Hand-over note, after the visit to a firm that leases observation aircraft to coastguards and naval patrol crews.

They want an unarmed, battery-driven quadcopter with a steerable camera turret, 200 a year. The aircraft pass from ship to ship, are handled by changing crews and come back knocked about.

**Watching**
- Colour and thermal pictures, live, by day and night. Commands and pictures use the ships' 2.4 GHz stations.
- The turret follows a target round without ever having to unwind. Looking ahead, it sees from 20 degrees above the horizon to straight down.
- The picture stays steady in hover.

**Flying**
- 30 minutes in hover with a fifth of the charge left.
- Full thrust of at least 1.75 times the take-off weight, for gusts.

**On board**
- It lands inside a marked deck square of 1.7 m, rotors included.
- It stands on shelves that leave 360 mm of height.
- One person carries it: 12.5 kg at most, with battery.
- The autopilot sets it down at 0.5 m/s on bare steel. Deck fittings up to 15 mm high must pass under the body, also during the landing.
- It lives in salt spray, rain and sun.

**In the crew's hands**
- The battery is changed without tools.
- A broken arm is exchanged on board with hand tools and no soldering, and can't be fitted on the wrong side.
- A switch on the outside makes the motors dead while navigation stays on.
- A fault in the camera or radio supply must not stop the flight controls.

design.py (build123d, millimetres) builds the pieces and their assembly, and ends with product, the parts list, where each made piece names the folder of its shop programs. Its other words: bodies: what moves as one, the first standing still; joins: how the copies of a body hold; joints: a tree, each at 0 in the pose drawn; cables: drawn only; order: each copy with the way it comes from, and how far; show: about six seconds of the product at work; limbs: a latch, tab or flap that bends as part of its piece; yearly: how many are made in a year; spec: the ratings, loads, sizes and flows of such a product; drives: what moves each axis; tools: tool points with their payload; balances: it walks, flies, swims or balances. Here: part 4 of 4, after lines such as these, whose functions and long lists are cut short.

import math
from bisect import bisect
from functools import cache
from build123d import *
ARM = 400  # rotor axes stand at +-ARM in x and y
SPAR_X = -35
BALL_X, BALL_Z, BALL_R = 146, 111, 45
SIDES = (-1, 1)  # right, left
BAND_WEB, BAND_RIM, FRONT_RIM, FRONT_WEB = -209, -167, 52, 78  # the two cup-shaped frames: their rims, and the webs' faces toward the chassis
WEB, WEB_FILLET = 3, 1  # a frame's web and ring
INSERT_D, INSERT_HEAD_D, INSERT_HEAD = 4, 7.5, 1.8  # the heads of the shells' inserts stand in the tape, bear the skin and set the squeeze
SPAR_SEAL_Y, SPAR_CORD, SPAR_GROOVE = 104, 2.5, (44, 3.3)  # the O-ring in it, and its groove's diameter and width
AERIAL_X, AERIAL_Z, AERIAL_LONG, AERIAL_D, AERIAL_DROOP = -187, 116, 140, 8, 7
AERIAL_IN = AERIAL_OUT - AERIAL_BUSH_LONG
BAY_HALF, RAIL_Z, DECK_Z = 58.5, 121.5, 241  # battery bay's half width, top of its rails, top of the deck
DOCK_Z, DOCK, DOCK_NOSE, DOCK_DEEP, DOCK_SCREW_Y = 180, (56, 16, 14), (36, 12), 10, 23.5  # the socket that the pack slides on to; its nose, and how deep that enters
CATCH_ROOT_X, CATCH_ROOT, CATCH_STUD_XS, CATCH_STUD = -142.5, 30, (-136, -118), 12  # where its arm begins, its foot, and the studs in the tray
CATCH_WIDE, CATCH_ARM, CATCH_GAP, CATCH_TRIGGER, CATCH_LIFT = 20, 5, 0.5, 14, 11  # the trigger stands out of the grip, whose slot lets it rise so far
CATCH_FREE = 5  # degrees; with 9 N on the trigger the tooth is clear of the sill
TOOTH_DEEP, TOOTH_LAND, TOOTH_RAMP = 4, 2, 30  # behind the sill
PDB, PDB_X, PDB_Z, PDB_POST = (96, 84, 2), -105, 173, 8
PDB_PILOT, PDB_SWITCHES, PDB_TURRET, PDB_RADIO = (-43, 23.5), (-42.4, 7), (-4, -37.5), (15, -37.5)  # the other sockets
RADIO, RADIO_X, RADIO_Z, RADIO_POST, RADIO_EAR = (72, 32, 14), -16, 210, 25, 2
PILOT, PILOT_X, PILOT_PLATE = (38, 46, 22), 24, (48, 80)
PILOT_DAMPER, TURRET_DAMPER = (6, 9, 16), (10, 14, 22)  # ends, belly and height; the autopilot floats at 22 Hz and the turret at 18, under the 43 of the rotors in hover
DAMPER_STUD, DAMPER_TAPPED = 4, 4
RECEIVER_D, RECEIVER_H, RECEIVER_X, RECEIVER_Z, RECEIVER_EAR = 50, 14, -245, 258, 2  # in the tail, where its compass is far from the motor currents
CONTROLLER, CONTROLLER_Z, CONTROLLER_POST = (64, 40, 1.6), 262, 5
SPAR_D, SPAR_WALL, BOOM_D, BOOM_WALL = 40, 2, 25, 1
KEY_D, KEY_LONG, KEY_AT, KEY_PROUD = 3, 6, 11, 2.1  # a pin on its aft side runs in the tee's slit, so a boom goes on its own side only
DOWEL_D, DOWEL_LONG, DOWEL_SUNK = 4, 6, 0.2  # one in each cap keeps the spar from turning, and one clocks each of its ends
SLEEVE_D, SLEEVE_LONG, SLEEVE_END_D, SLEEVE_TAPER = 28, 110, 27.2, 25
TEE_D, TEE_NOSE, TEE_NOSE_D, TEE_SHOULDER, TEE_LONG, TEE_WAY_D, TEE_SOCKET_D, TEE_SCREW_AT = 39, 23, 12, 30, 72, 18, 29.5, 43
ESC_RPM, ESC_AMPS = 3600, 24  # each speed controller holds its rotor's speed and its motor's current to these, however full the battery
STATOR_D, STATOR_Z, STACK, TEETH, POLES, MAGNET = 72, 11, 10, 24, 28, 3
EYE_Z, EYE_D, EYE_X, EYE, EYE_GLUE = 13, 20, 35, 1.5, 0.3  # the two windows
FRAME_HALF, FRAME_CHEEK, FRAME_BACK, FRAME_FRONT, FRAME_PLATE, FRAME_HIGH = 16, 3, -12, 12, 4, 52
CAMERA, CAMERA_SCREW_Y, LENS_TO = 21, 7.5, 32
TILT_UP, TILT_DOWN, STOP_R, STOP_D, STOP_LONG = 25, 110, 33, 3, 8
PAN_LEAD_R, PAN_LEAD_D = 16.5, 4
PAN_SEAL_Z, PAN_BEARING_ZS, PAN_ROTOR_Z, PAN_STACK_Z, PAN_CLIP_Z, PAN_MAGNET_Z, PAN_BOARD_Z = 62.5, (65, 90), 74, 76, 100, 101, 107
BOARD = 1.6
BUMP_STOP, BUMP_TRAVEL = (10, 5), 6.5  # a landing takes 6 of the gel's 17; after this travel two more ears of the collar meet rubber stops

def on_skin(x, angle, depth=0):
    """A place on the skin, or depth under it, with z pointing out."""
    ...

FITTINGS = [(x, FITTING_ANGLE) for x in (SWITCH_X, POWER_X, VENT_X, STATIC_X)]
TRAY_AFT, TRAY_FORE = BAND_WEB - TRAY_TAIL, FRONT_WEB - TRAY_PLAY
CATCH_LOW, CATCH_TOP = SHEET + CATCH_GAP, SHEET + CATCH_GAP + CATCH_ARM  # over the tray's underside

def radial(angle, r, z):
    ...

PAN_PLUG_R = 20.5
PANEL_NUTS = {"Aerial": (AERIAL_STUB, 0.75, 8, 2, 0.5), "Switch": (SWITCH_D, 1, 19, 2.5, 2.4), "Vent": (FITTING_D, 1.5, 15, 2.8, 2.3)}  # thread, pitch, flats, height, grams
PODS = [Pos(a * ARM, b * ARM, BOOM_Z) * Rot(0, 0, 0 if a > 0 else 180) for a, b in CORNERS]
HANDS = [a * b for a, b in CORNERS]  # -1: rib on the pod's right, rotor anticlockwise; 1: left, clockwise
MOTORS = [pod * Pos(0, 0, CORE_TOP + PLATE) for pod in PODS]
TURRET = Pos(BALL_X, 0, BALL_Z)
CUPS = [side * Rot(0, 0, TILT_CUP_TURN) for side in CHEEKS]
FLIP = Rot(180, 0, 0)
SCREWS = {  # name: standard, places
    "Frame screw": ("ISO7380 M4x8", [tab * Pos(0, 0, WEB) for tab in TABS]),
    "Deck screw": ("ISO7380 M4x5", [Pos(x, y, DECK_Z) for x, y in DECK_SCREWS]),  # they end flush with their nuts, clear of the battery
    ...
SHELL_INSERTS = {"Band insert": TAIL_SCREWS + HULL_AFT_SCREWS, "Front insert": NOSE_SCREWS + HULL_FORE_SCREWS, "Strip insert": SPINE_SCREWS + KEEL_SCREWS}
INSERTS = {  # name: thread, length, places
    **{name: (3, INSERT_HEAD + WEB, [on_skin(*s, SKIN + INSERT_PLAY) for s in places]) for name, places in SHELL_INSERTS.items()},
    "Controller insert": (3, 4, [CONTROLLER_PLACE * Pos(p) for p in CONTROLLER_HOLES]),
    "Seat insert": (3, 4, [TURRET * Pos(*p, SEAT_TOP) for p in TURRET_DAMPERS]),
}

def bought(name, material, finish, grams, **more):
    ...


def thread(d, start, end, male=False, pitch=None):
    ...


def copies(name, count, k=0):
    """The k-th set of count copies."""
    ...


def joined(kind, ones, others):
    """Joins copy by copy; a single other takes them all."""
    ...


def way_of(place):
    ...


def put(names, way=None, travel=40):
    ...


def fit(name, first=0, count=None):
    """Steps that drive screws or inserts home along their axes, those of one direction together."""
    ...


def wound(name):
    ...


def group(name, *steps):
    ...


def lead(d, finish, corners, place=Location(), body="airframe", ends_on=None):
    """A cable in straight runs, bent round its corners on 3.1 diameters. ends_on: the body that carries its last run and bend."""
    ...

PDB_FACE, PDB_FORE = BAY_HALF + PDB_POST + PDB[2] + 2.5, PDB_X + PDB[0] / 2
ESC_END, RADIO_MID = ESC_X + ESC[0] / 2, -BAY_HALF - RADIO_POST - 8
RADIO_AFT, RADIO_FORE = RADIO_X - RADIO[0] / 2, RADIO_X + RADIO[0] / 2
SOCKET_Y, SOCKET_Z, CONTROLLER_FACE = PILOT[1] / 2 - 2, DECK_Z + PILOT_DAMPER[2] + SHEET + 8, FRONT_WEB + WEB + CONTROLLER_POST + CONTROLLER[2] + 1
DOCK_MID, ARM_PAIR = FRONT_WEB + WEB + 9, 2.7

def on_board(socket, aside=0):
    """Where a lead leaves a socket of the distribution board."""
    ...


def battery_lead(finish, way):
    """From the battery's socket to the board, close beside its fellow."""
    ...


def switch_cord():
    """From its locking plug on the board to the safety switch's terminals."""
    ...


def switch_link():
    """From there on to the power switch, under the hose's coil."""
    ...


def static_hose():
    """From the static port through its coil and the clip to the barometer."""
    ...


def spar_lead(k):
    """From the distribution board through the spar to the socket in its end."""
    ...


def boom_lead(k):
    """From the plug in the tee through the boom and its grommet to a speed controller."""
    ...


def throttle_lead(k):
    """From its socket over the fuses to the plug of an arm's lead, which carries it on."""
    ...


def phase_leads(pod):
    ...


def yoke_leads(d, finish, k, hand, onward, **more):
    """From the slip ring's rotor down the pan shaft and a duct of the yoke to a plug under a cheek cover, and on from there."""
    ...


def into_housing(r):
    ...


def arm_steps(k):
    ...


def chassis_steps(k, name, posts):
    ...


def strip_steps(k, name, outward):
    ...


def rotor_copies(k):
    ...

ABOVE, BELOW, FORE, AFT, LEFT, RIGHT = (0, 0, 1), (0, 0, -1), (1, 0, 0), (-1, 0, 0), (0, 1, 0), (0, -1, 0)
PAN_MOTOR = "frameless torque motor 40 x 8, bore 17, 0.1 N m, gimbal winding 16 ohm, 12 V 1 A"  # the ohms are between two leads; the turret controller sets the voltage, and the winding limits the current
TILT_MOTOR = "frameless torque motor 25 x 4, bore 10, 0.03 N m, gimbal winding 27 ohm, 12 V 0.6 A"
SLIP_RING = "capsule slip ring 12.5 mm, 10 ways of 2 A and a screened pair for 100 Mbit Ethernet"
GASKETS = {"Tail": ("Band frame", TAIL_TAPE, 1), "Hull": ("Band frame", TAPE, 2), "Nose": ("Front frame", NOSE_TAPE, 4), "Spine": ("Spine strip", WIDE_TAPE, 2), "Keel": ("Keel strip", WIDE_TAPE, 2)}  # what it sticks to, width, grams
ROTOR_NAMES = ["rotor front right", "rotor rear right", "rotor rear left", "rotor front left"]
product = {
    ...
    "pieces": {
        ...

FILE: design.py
        "Motor grommet": bought("oval grommet 12 x 6", "rubber EPDM", "black rubber", 0.2), "Tilt grommet": bought("cable sleeve 2.8 x 2", "silicone", "black rubber", 0.01),
        **{f"{name} damper": bought(f"silicone gel damper {belly} x {high}, {rate} N/mm, M3 stud and tapped hole", "silicone on steel", "#3c5a8a rubber", grams,
                                    threads=[thread(3, (0, 0, 0), (0, 0, -DAMPER_STUD), True), thread(3, (0, 0, high), (0, 0, high - DAMPER_TAPPED))])
           for name, (_, belly, high), rate, grams in (("Pilot", PILOT_DAMPER, 0.3, 1.4), ("Turret", TURRET_DAMPER, 2.2, 4))},
        "Turret stop": {"bought": f"FOOT {BUMP_STOP[0]}x{BUMP_STOP[1]}"},
        "Pan stator": bought(PAN_MOTOR, "laminated silicon steel", "steel", 29.5), "Pan windings": bought(PAN_MOTOR, "copper, potted", "copper", 30),
        "Pan rotor": bought(PAN_MOTOR, "steel ring with neodymium magnets", "nickel", 22.4),
        "Tilt stator": bought(TILT_MOTOR, "laminated silicon steel", "steel", 7), "Tilt windings": bought(TILT_MOTOR, "copper, potted", "copper", 5),
        "Tilt rotor": bought(TILT_MOTOR, "steel ring with neodymium magnets", "nickel", 3.7),
        "Pan magnet": bought("ring magnet 24 x 17 x 5, magnetised across", "neodymium", "nickel", 8.4),
        "Tilt magnet": bought("ring magnet 14 x 10 x 3, magnetised across", "neodymium", "nickel", 1.7),
        "Slip ring case": bought(SLIP_RING, "plastic, gold contacts", "black plastic", 5), "Slip ring rotor": bought(SLIP_RING, "plastic, gold contacts", "gold", 1),
        "Pan circlip": bought("shaft circlip DIN 471 17 x 1, groove 16.2 x 1.1", "spring steel", "blackened spring steel", 0.8, flexible=True),
        "Pan wave washer": bought("wave spring washer for bearing 6000, 25.6 x 21.4 x 0.3, 40 N", "spring steel", "steel", 0.365, flexible=True),
        "Pan shim": bought("shim ring 17 x 24 x 1, steel, DIN 988", "steel", "steel", 1.8),
        **{f"{name} camera": bought(unit, "aluminium and glass", "black plastic", grams, threads=[thread(2, (b * CAMERA_SCREW_Y, 0, 0), (b * CAMERA_SCREW_Y, 0, 5)) for b in SIDES])
           for name, unit, grams in (("Thermal", "thermal camera core 640 x 512 with 14 mm lens, 5 V 1 W", 24), ("Colour", "colour camera 5 megapixels with lens, 5 V 1.5 W", 22))},
        "Germanium window": bought("germanium window 20 x 1.5", "germanium", "#3a3f48 glass", 2.5), "Glass window": bought("optical window 20 x 1.5", "glass", "clear", 1.2),
        "Inertial unit": bought("inertial unit with two-channel H.265 video encoder and single-pair Ethernet, 5 V 2 W", "potted board", "#23406e plastic", 7),
        **{f"{axis} bearing {ring_} ring": {"bought": f"BEARING {size}"} for axis, size in (("Pan", 6803), ("Tilt", 688)) for ring_ in ("outer", "inner")},
        "Spar seal": {"bought": f"ORING {SPAR_D}x{SPAR_CORD}"}, "Tilt stop pin": {"bought": f"ISO2338 {STOP_D}x{STOP_LONG}", "finish": "stainless steel"},
        **{f"Spar {name}": {"bought": f"ISO2338 {d}x{long}", "finish": "stainless steel"} for name, d, long in (("dowel", DOWEL_D, DOWEL_LONG), ("pin", DOWEL_D, DOWEL_LONG), ("key", KEY_D, KEY_LONG))},
        "Tab nut": {"bought": "CLINCH M4"}, "Flange nut": {"bought": "CLINCH M4"}, "Deck nut": {"bought": "CLINCH M3"}, "Bracket nut": {"bought": "CLINCH M3"},
        "Radio post": {"bought": f"STANDOFF M3x{RADIO_POST}"}, "Board post": {"bought": f"STANDOFF M3x{PDB_POST}"},
        **{f"{name} nut": bought(f"thin panel nut M{d}x{pitch}, hexagon {flats}, {high} thick, brass", "brass", "nickel", grams, threads=[thread(d, (0, 0, 0), (0, 0, high), pitch=pitch)])
           for name, (d, pitch, flats, high, grams) in PANEL_NUTS.items()},
        "Blade washer": bought("ptfe washer M10, 10.2 x 20 x 0.5", "PTFE", "white plastic", 0.25), "Blade shim": bought("shim ring 10.2 x 20 x 0.5, stainless", "stainless steel 316", "stainless steel", 0.9),
        "Blade spring": bought("disc spring DIN 2093 C, 20 x 10.2 x 0.5, 254 N, stainless", "stainless spring steel 301", "stainless steel", 0.91, flexible=True), "Pivot nut": {"bought": "ISO7040 M5"},
        "Pivot bush": bought("plain spacer sleeve 10 x 5.1 x 8", "stainless steel 316", "stainless steel", 3.7),
        **{name: {"bought": f"INSERT M{d}x{length}"} for name, (d, length, _) in INSERTS.items() if name not in SHELL_INSERTS},
        **{name: bought(f"headed heat-set insert M3, knurled for a hole {INSERT_D} x {WEB}, head {INSERT_HEAD_D} x {INSERT_HEAD}", "brass", "brass", 0.7, threads=[thread(3, (0, 0, 0), (0, 0, -INSERT_HEAD - WEB))])
           for name in SHELL_INSERTS},
        **{name: {"bought": standard, "finish": "blackened stainless steel"} for name, (standard, _) in SCREWS.items() if name != "Tail screw"},
        "Tail screw": bought("spring-loaded captive panel screw M3 x 6, sealed, knurled knob 11 x 7", "stainless steel 316", "blackened stainless steel", 3.5, threads=[thread(3, (0, 0, 0), (0, 0, -6), True)]),
    },
    "bodies": {
        "airframe": ["Band frame-1"],
        **{name: rotor_copies(k) for k, name in enumerate(ROTOR_NAMES)},
        "yoke": ["Yoke-1", "Pan shaft-1", "Pan rotor-1", "Pan seal-1", "Pan shim-1", "Pan circlip-1", "Pan magnet-1", "Slip ring rotor-1", "Tilt stator-1", "Tilt windings-1", "Tilt encoder-1", "Tilt stop pin-1",
                 *(copy for name, count in (("Pan spacer", 3), ("Pan bearing inner ring", 2), ("Yoke screw", 4), ("Tilt seal", 2), ("Cheek plug", 3), ("Cheek cover", 2), ("Cover screw", 4),
                                            ("Tilt housing", 2), ("Tilt grommet", 2), ("Tilt housing screw", 6), ("Tilt bearing outer ring", 2)) for copy in copies(name, count))],
        "ball": ["Camera frame-1", "Ball front-1", "Ball rear-1", "Thermal camera-1", "Colour camera-1", "Germanium window-1", "Glass window-1", "Inertial unit-1", "Desiccant-1", "Balance weight-1", "Tilt rotor-1", "Tilt magnet-1",
                 *(copy for name, count in (("Trunnion", 2), ("Trunnion screw", 6), ("Tilt bearing inner ring", 2), ("Camera screw", 4), ("Post screw", 2), ("Ball screw", 2)) for copy in copies(name, count))],
    },
    # The faces of the ball's halves, the flanges of trunnions and pan shaft and the cheek covers get a film of silicone that parts again, and is not listed
    "joins": [
        *(join for k, name in enumerate(("right", "left")) for join in [
            *joined("press", copies("Tab nut", 4, k) + copies("Flange nut", 5, k) + copies(("Radio post", "Board post")[k], 4), f"Chassis {name}-1"),
            [f"Root fairing {name}-1", f"Hull {name}-1", "glue"]]),
        *(join for frame in ("Band frame-1", "Front frame-1") for join in joined("glue", ["Spine strip-1", "Keel strip-1"], frame)),
        *([f"{name} gasket-1", f"{host}-1", "glue"] for name, (host, _, _) in GASKETS.items()), *joined("glue", ["Turret seat-1", "Turret collar-1"], "Turret gasket-1"),
        *joined("glue", copies("Deck bumper", 2), "Deck-1"), *joined("glue", copies("Battery buffer", 2), "Front frame-1"), ["Hose clip-1", "Chassis left-1", "glue"],
        *joined("press", copies("Strip insert", 6), "Spine strip-1"), *joined("press", copies("Strip insert", 6, 1), "Keel strip-1"),
        *joined("press", copies("Deck nut", 4), "Deck-1"), *joined("press", copies("Bracket nut", 4), "Receiver bracket-1"),
        *joined("press", copies("Band insert", 9), "Band frame-1"), *joined("press", copies("Catch stud", 2), "Battery tray-1"),
        *joined("press", copies("Front insert", 12) + copies("Controller insert", 4), "Front frame-1"),
        *joined("press", copies("Seat insert", 4), "Turret seat-1"), *joined("glue", copies("Turret stop", 2), "Turret seat-1"), *joined("glue", copies("Cheek plug", 3), "Yoke-1"), ["Tilt stop pin-1", "Yoke-1", "glue"],
        *joined("glue", ["Band-1", "Aerial bush-1"], "Band frame-1"), *joined("glue", ["Autopilot-1", "Turret seat-1", "Heat plate-1"], ["Pilot plate-1", "Nose-1", "Hull right-1"]),
        *joined("glue", copies("Battery pad", 2), "Battery tray-1"), *joined("glue", copies("Battery pad", 2), "Battery-1"),
        *joined("press", copies("Spar dowel", 2), copies("Spar cap", 2)), ["Pan circlip-1", "Pan shaft-1", "snap"],
        *joined("press", copies("Tube grommet", 4), ["Spar-1", "Spar-1", *copies("Boom sleeve", 2)]), *joined("press", copies("Motor grommet", 4), copies("Motor plate", 4)), *joined("press", copies("Tilt grommet", 2), copies("Tilt housing", 2)),
        *joined("glue", copies("Spar end", 2) + copies("Spar pin", 2), "Spar-1"), *joined("press", copies("Spar key", 2), copies("Spar end", 2)),
        *joined("clamp", copies("Tee", 2), copies("Spar end", 2)), *joined("glue", copies("Arm socket", 2), copies("Spar end", 2)),
        *joined("press", copies("Boom grommet", 4), ["Boom-1", "Boom-1", "Boom-2", "Boom-2"]),
        *joined("glue", copies("Boom sleeve", 2), copies("Tee", 2)), *joined("glue", copies("Boom sleeve", 2), copies("Boom", 2)),
        *joined("glue", copies("Pod core", 4), ["Boom-1", "Boom-1", "Boom-2", "Boom-2"]), *joined("press", copies("Foot", 4), copies("Leg", 4)),
        ["Pan bearing outer ring-1", "Pan housing-1", "press"], *joined("press", copies("Pan bearing inner ring", 2), "Pan shaft-1"),
        *joined("press", copies("Tilt bearing outer ring", 2), copies("Tilt housing", 2)), *joined("press", copies("Tilt bearing inner ring", 2), copies("Trunnion", 2)),
        *joined("glue", ["Pan rotor-1", "Pan magnet-1", "Slip ring rotor-1"], "Pan shaft-1"), *joined("glue", ["Pan stator-1", "Slip ring case-1"], ["Pan housing-1", "Pan encoder-1"]),
        *joined("glue", ["Tilt encoder-1", "Tilt stator-1"], copies("Tilt housing", 2)), *joined("glue", ["Tilt magnet-1", "Tilt rotor-1"], copies("Trunnion", 2)),
        *joined("glue", ["Germanium window-1", "Glass window-1"], "Ball front-1"), *joined("glue", ["Inertial unit-1", "Desiccant-1", "Balance weight-1"], ["Camera frame-1", "Inertial unit-1", "Ball rear-1"]),
    ],
    "joints": [
        *({"name": name, "type": "hinge", "on": "airframe", "moves": name, "at": list(motor.position + Vector(0, 0, STATOR_Z)), "axis": [0, 0, -hand]} for name, motor, hand in zip(ROTOR_NAMES, MOTORS, HANDS)),
        {"name": "pan", "type": "hinge", "on": "airframe", "moves": "yoke", "at": [BALL_X, 0, BALL_Z + PAN_STACK_Z], "axis": [0, 0, 1]},
        {"name": "tilt", "type": "hinge", "on": "yoke", "moves": "ball", "at": [BALL_X, 0, BALL_Z], "axis": [0, 1, 0], "range": [-TILT_UP, TILT_DOWN]},
    ],
    "limbs": [{"name": "catch", "of": "Tray catch-1", "box": [[TRAY_AFT - CATCH_TRIGGER - 1, -CATCH_WIDE, -TOOTH_DEEP - 1], [CATCH_ROOT_X, CATCH_WIDE, CATCH_TOP + 1]],
               "at": [CATCH_ROOT_X, 0, RAIL_Z + CATCH_LOW + CATCH_ARM / 2], "axis": [0, 1, 0], "range": [0, CATCH_FREE]}],
    "drives": [  # 0.083 N m an ampere at the rotors. Each hovers with 27 N at 2,560 rpm and 0.85 N m, and gives 53 N at 3,600 rpm and 1.7 N m, for which it needs 35 V
        *({"joint": name, "by": [f"Motor stator-{k + 1}", f"Motor magnets-{k + 1}"], "rated": 1.2, "peak": 2, "speed": ESC_RPM * 360 // 60} for k, name in enumerate(ROTOR_NAMES)),
        {"joint": "pan", "by": ["Pan stator-1", "Pan rotor-1"], "rated": 0.1, "peak": 0.14, "speed": 120},  # the peak is what 12 V gives: 1 A
        {"joint": "tilt", "by": ["Tilt stator-1", "Tilt rotor-1"], "rated": 0.03, "peak": 0.032, "speed": 120},  # and here 0.6 A
    ],
    "tools": [{"on": "Camera frame-1", "at": [BALL_X + EYE_X, 0, BALL_Z], "payload_kg": 0}],
    # Rails and what hangs on them:
    #   43 V (50 V full), 25 A in hover and 70 A at full thrust, 40 minutes: battery -> blind-mate socket -> XT90 plug -> distribution board. Drawing the tray
    #     out parts it; packs are charged outside. The pack's gauge gives the autopilot current, charge, cell voltages and temperature over a CAN lead.
    #     As the tray goes home, the socket's anti-spark contact meets first and charges the board's capacitors through its resistor; then the main contact bridges it.
    #   Both switches close to run, so with their plug off or their cord cut the motors are dead. Every contact and core is doubled, so one break stops nothing in flight.
    #     Battery -> 1.1 kohm -> power switch -> 12 V zener, which starts the three converters -> safety switch, whose lamp then burns -> the gates of a transistor in each
    #     arm's return. Off, each switch grounds what it feeds. The autopilot reads the gates' voltage back, and reports it. All four boards are lacquered against the salt.
    #     Once landed, the autopilot also stops the motors at the station's command. It starts them again only after the gates have been dead, and 10 s after they come live.
    #   Each arm: 25 A fuse -> XT30 socket -> 2 x 2 mm2 in ETFE with an opto-isolated signal pair -> spar -> plug in the tee -> boom -> 40 A speed controller
    #     -> three phases -> motor. The motors are sensorless and have no brake. Full throttle is the governor's speed, and the current limit lies under motor, plug and fuse.
    #   Three 3.5 A step-down converters, each with its own fuse on the battery, so a fault in turret or radio leaves the flight controls running:
    #     5 V, 0.7 A -> autopilot, which feeds the satellite receiver and sends the four throttle signals back to the arm sockets;
    #     12 V, 0.5 A -> 1 A fuse -> radio;   12 V, 2.1 A at most -> 3 A fuse -> turret controller.
    #   Turret controller: one three-phase driver for pan, and one for tilt through the slip ring; 3.3 V for both encoders; 5 V, 0.9 A through the slip ring
    #     and the hollow trunnion for cameras and inertial unit. This encodes their video, which goes to the radio on an Ethernet pair that also brings their commands.
    #   The slip ring's wires, 0.6 thick, are drawn through the yoke's ducts and then clipped into the three cheek plugs.
    # The switches' cord and the static hose are coiled, so that the left hull half slides right out to the tee with both on. The turret's leads have a loop, so that the nose comes away far enough to unplug them.
    # A lead of several cores is drawn as one, and without its plug
    "cables": [
        battery_lead("red rubber", 1), battery_lead("black rubber", -1),
        lead(2, "white rubber", [(DOCK_MID, -DOCK[0] / 2, DOCK_Z), (DOCK_MID, -71, DOCK_Z), (54, -71, DOCK_Z), (54, -64, 232), (PILOT_X, -58, SOCKET_Z), (PILOT_X, -SOCKET_Y, SOCKET_Z)]),
        *(cable(k) for cable in (spar_lead, boom_lead, throttle_lead) for k in range(4)), *(cable for pod in PODS for cable in phase_leads(pod)),
        switch_cord(), switch_link(), static_hose(),
        lead(4, "grey rubber", [(PILOT_X - 10, SOCKET_Y, SOCKET_Z), (PILOT_X - 10, PDB_FACE, SOCKET_Z), (PILOT_X - 10, *on_board(PDB_PILOT)[1:]), on_board(PDB_PILOT)]),
        lead(3, "red rubber", [on_board(PDB_RADIO), (on_board(PDB_RADIO)[0], PDB_FACE, 108), (-80, -72, 108), (-80, RADIO_MID, RADIO_Z + 3), (RADIO_AFT, RADIO_MID, RADIO_Z + 3)]),
        lead(3, "red rubber", [on_board(PDB_TURRET), (-80, PDB_FACE + 9, on_board(PDB_TURRET)[2]), (35, 82, 145), (62, 82, 186), (CONTROLLER_FACE + 6, 82, 186), (CONTROLLER_FACE + 4, 64, 246),
                               (CONTROLLER_FACE + 1, 26, CONTROLLER_Z)]),
        lead(1.8, "black rubber", [(AERIAL_X, 5 - AERIAL_IN, AERIAL_Z), (AERIAL_X, -48, AERIAL_Z), (-160, -52, 112), (-120, -76, 112), (-85, RADIO_MID - 2, RADIO_Z - 4), (RADIO_AFT, RADIO_MID - 2, RADIO_Z - 4)]),
        lead(3, "grey rubber", [(PILOT_X + 10, -SOCKET_Y, SOCKET_Z), (PILOT_X + 10, -66, SOCKET_Z), (42, RADIO_MID, RADIO_Z + 4), (RADIO_FORE, RADIO_MID, RADIO_Z + 4)]),
        lead(2, "blue rubber", [(CONTROLLER_FACE, -26, CONTROLLER_Z), (CONTROLLER_FACE + 3, -66, 244), (CONTROLLER_FACE + 5, -77, 186), (42, -77, 186), (34, RADIO_MID, RADIO_Z - 4), (RADIO_FORE, RADIO_MID, RADIO_Z - 4)]),
        lead(2, "grey rubber", [(PILOT_X + PILOT[0] / 2, -13, CONTROLLER_Z), (FRONT_WEB + WEB + CONTROLLER_POST - 2, -13, CONTROLLER_Z)]),
        lead(3, "grey rubber", [(RECEIVER_X + RECEIVER_D / 2, 0, RECEIVER_Z + 6), (BAND_RIM, 0, 270), (-85, 0, 270), (SPAR_X - 12, 0, 288), (SPAR_X + 12, 0, 288), (PILOT_X - PILOT[0] / 2, 0, 269)]),
        lead(2.5, "yellow rubber", [(-PAN_LEAD_R, 0, PAN_STACK_Z + 11.6), (-PAN_LEAD_R, 0, 122), (-PAN_LEAD_R, 40, 122), (-42, 40, 138), (-42, 0, 138), (CONTROLLER_FACE - BALL_X, 0, 138)], TURRET),
        lead(2.5, "grey rubber", [(0, 0, PAN_BOARD_Z + BOARD + 1.5), (0, 0, 140), (0, 35, 140), (-36, 35, 152), (-36, 0, 165), (CONTROLLER_FACE - BALL_X, 0, 165)], TURRET),
        lead(2, "blue rubber", [(0, -PAN_PLUG_R, PAN_BOARD_Z + BOARD), (0, -PAN_PLUG_R, 126), (0, -45, 126), (-42, -45, 138), (-42, -16, 138), (CONTROLLER_FACE - BALL_X, -16, 138)], TURRET),
        *yoke_leads(1.4, "yellow rubber", 1, 1, into_housing(11.2)),
        *yoke_leads(1.8, "blue rubber", 0, 1, into_housing(9)),
        *yoke_leads(1.7, "grey rubber", 0, -1, [(7, -17, 36.5), (0, 0, 42.5), (0, 0, 0), (0, -FRAME_BACK, 0)], ends_on="ball"),
        *(lead(0.6, "orange plastic", [(FRAME_BACK, 2.4, a), (-3, 2.4, a), (1, 2.4, a * (EYE_Z - CAMERA / 2))], TURRET, "ball") for a in SIDES),
    ],
    "order": [
        group("band", put("Band frame-1"), put("Band-1", AFT), *fit("Band insert"), wound("Tail gasket-1"), wound("Hull gasket-1"),
              group("bracket", put("Receiver bracket-1"), put(copies("Bracket nut", 2), AFT, 8), put(copies("Bracket nut", 2, 1), BELOW, 8), put("Satellite receiver-1", ABOVE), *fit("Receiver screw")),
              put("@bracket", AFT), *fit("Bracket screw"),
              put("Aerial bush-1", RIGHT), put("Aerial seal-1", RIGHT), put("Aerial-1", RIGHT), {"put": ["Aerial nut-1"], "path": [[0, 12, 0], [60, 0, 0]]}), put("@band"),
        chassis_steps(0, "right", "Radio post"), put("@right", FORE, 60), *fit("Frame screw", 0, 2),
        chassis_steps(1, "left", "Board post"), put("@left", FORE, 60), *fit("Frame screw", 4, 2),
        group("deck", put("Deck-1"), put(copies("Deck nut", 4), BELOW, 8), put(copies("Deck bumper", 2), BELOW)), put("@deck", ABOVE, 80), *fit("Deck screw"),
        put("Distribution board-1", LEFT, 60), *fit("Board screw"), put("Hose clip-1", LEFT),
        put("Radio-1", RIGHT), *fit("Radio screw"),
        put(copies("Pilot damper", 4), ABOVE, 80), put("Pilot plate-1", ABOVE, 70), *fit("Pilot screw"), put("Autopilot-1", ABOVE, 70),
        put(copies("Spar saddle", 2), ABOVE, 80),
        group("spar", put("Spar-1"), put(copies("Tube grommet", 2), AFT), *(step for n, side in enumerate(SIDES, 1) for step in (
            group(f"spar end {n}", put(f"Spar end-{n}"), put(f"Spar key-{n}", AFT, 10), put(f"Arm socket-{n}", (0, side, 0))), put(f"@spar end {n}", (0, side, 0)), put(f"Spar pin-{n}", AFT, 10)))),
        put("@spar", ABOVE, 80), *(step for n in (1, 2) for step in (group(f"cap {n}", put(f"Spar cap-{n}"), put(f"Spar dowel-{n}", ABOVE)), put(f"@cap {n}", ABOVE, 60))), *fit("Spar bolt"),
        *strip_steps(0, "Spine", ABOVE), *strip_steps(1, "Keel", BELOW),
        group("front", put("Front frame-1"), *fit("Front insert"), *fit("Controller insert"), wound("Nose gasket-1"), put(copies("Battery buffer", 2), AFT), put("Battery socket-1", FORE), *fit("Socket screw")),
        put("@front", FORE), *fit("Frame screw", 2, 2), *fit("Frame screw", 6, 2),
        put("Turret controller-1", FORE), *fit("Controller screw"),
        put("Hull right-1", RIGHT, ARM), *fit("Hull screw", 0, 12), put("Heat plate-1", RIGHT), *fit("Heat plate screw"),
        group("left hull", put("Hull left-1"), *(step for fitting, *names in zip(FITTINGS, copies("Switch seal", 2) + copies("Panel seal", 2), ("Safety switch-1", "Power switch-1", "Vent-1", "Static port-1"),
                                                                                 copies("Switch nut", 2) + copies("Vent nut", 2))
                                                 for step in (put(names[0], way_of(on_skin(*fitting))), put(names[1], way_of(on_skin(*fitting))), put(names[2], way_of(on_skin(*fitting) * FLIP))))),
        put("@left hull", LEFT, ARM), *fit("Hull screw", 12, 12),
        *(step for k, name in enumerate(("right", "left")) for step in (
            group(f"{name} fairing", put(f"Root fairing {name}-1"), put(f"Spar seal-{k + 1}", (0, SIDES[k], 0))), put(f"@{name} fairing", (0, SIDES[k], 0), ARM))),
        *(step for k, side in enumerate(SIDES) for step in (
            group(f"boom {k + 1}", put(f"Tee-{k + 1}"), put(f"Boom sleeve-{k + 1}", FORE, SLEEVE_LONG), put(f"Boom-{k + 1}", FORE, 2 * ARM), *fit("Boom screw", k, 1),
                  put(f"Tube grommet-{k + 3}", (0, -side, 0), TEE_LONG), put(f"Arm plug-{k + 1}", (0, -side, 0), TEE_LONG), *fit("Plug screw", k, 1)),
            put(f"@boom {k + 1}", (0, side, 0), 60), *fit("Tee screw", k, 1), *fit("Pinch screw", 2 * k, 2))),
        *(step for k in range(4) for step in arm_steps(k)),
        group("ball", put("Camera frame-1"), put(["Thermal camera-1", "Colour camera-1"], FORE), *fit("Camera screw"), put("Inertial unit-1", AFT), put("Desiccant-1", AFT),
              group("rear shell", put("Ball rear-1"), put("Balance weight-1", FORE, 50)), put("@rear shell", AFT, 50), *fit("Post screw"),
              group("front shell", put("Ball front-1"), put(["Germanium window-1", "Glass window-1"], FORE)), put("@front shell", FORE, 50), *fit("Ball screw")),
        group("turret", put("Pan shaft-1"), put("Pan seal-1", ABOVE, 50),
              group("pan cup", put("Pan housing-1"), put(["Pan bearing outer ring-1", "Pan bearing inner ring-1"], ABOVE), put(["Pan stator-1", "Pan windings-1"], ABOVE)), put("@pan cup", ABOVE, 60),
              put("Pan spacer-1", ABOVE), put("Pan rotor-1", ABOVE), put("Pan spacer-2", ABOVE),
              put(["Pan bearing outer ring-2", "Pan bearing inner ring-2"], ABOVE), put("Pan wave washer-1", ABOVE), put("Pan cap-1", ABOVE), put("Pan spacer-3", ABOVE), put("Pan shim-1", ABOVE),
              put("Pan circlip-1", ABOVE), put("Pan magnet-1", ABOVE), put("Pan encoder-1", ABOVE), *fit("Pan cap screw"), put(["Slip ring case-1", "Slip ring rotor-1"], ABOVE),
              put("Yoke-1", BELOW), *fit("Yoke screw"), put("@ball", BELOW, 100), put("Tilt stop pin-1", RIGHT, 10),
              put("Trunnion-1", RIGHT), put("Trunnion-2", LEFT), *fit("Trunnion screw"), put("Tilt seal-1", RIGHT), put("Tilt seal-2", LEFT), put("Tilt magnet-1", RIGHT), put("Tilt rotor-1", LEFT),
              group("encoder cheek", put("Tilt housing-1"), put("Tilt grommet-1", way_of(CUPS[0] * radial(0, 0, 0))), put(["Tilt bearing outer ring-1", "Tilt bearing inner ring-1"], LEFT),
                    put("Tilt encoder-1", LEFT)), put("@encoder cheek", RIGHT),
              group("motor cheek", put("Tilt housing-2"), put("Tilt grommet-2", way_of(CUPS[1] * radial(0, 0, 0))), put(["Tilt bearing outer ring-2", "Tilt bearing inner ring-2"], RIGHT),
                    put(["Tilt stator-1", "Tilt windings-1"], RIGHT)), put("@motor cheek", LEFT),
              *fit("Tilt housing screw"), put(copies("Cheek plug", 2), RIGHT), put("Cheek plug-3", LEFT), put("Cheek cover-1", RIGHT), put("Cheek cover-2", LEFT), *fit("Cover screw")),
        group("seat", put("Turret seat-1"), *fit("Seat insert"), put("Turret gasket-1", ABOVE), put(copies("Turret damper", 4), ABOVE), put(copies("Turret stop", 2), ABOVE), put("Turret collar-1", ABOVE), *fit("Damper screw")),
        group("nose", put("Nose-1"), put("@seat", AFT, 150), put("@turret", BELOW, 160), *fit("Collar screw")), put("@nose", FORE, 60), *fit("Nose screw"),
        group("battery", put("Battery tray-1"), put(copies("Catch stud", 2), BELOW, 15), {"put": ["Tray catch-1"], "path": [[0, 0, CATCH_LIFT - 0.2], [CATCH_TRIGGER + 6, 0, 0], [0, 0, 30]]}, put(copies("Catch nut", 2), ABOVE, 10),
              put(copies("Battery pad", 2), ABOVE), put("Battery-1", ABOVE)), put("@battery", AFT, 340),
        put("Tail cone-1", AFT, 140), *fit("Tail screw"),
        *(step for k in range(4) for step in (put(f"@rotor {k + 1}", ABOVE), *fit("Hub screw", 4 * k, 4))),
    ],
    "show": [{"move": {**{name: 900 * (k + 1) for name in ROTOR_NAMES}, "pan": pan, "tilt": tilt}, "seconds": 1.5, "steady": True}
             for k, (pan, tilt) in enumerate(((-70, 30), (-70, 90), (80, 45), (0, 0)))],
    "spec": {
        "grams": 9600, "volts": 43,
        "loads": [{"on": "Battery-1", "newtons": 260, "way": list(BELOW)},  # this, the next and the weight: 8 g, from a landing at the autopilot's 0.5 m/s
                  *({"on": f"Spar saddle-{k + 1}", "newtons": 190, "way": list(BELOW)} for k in range(2)),
                  *({"on": f"Motor plate-{k + 1}", "newtons": 53, "way": list(ABOVE)} for k in range(4))]},  # full thrust
}
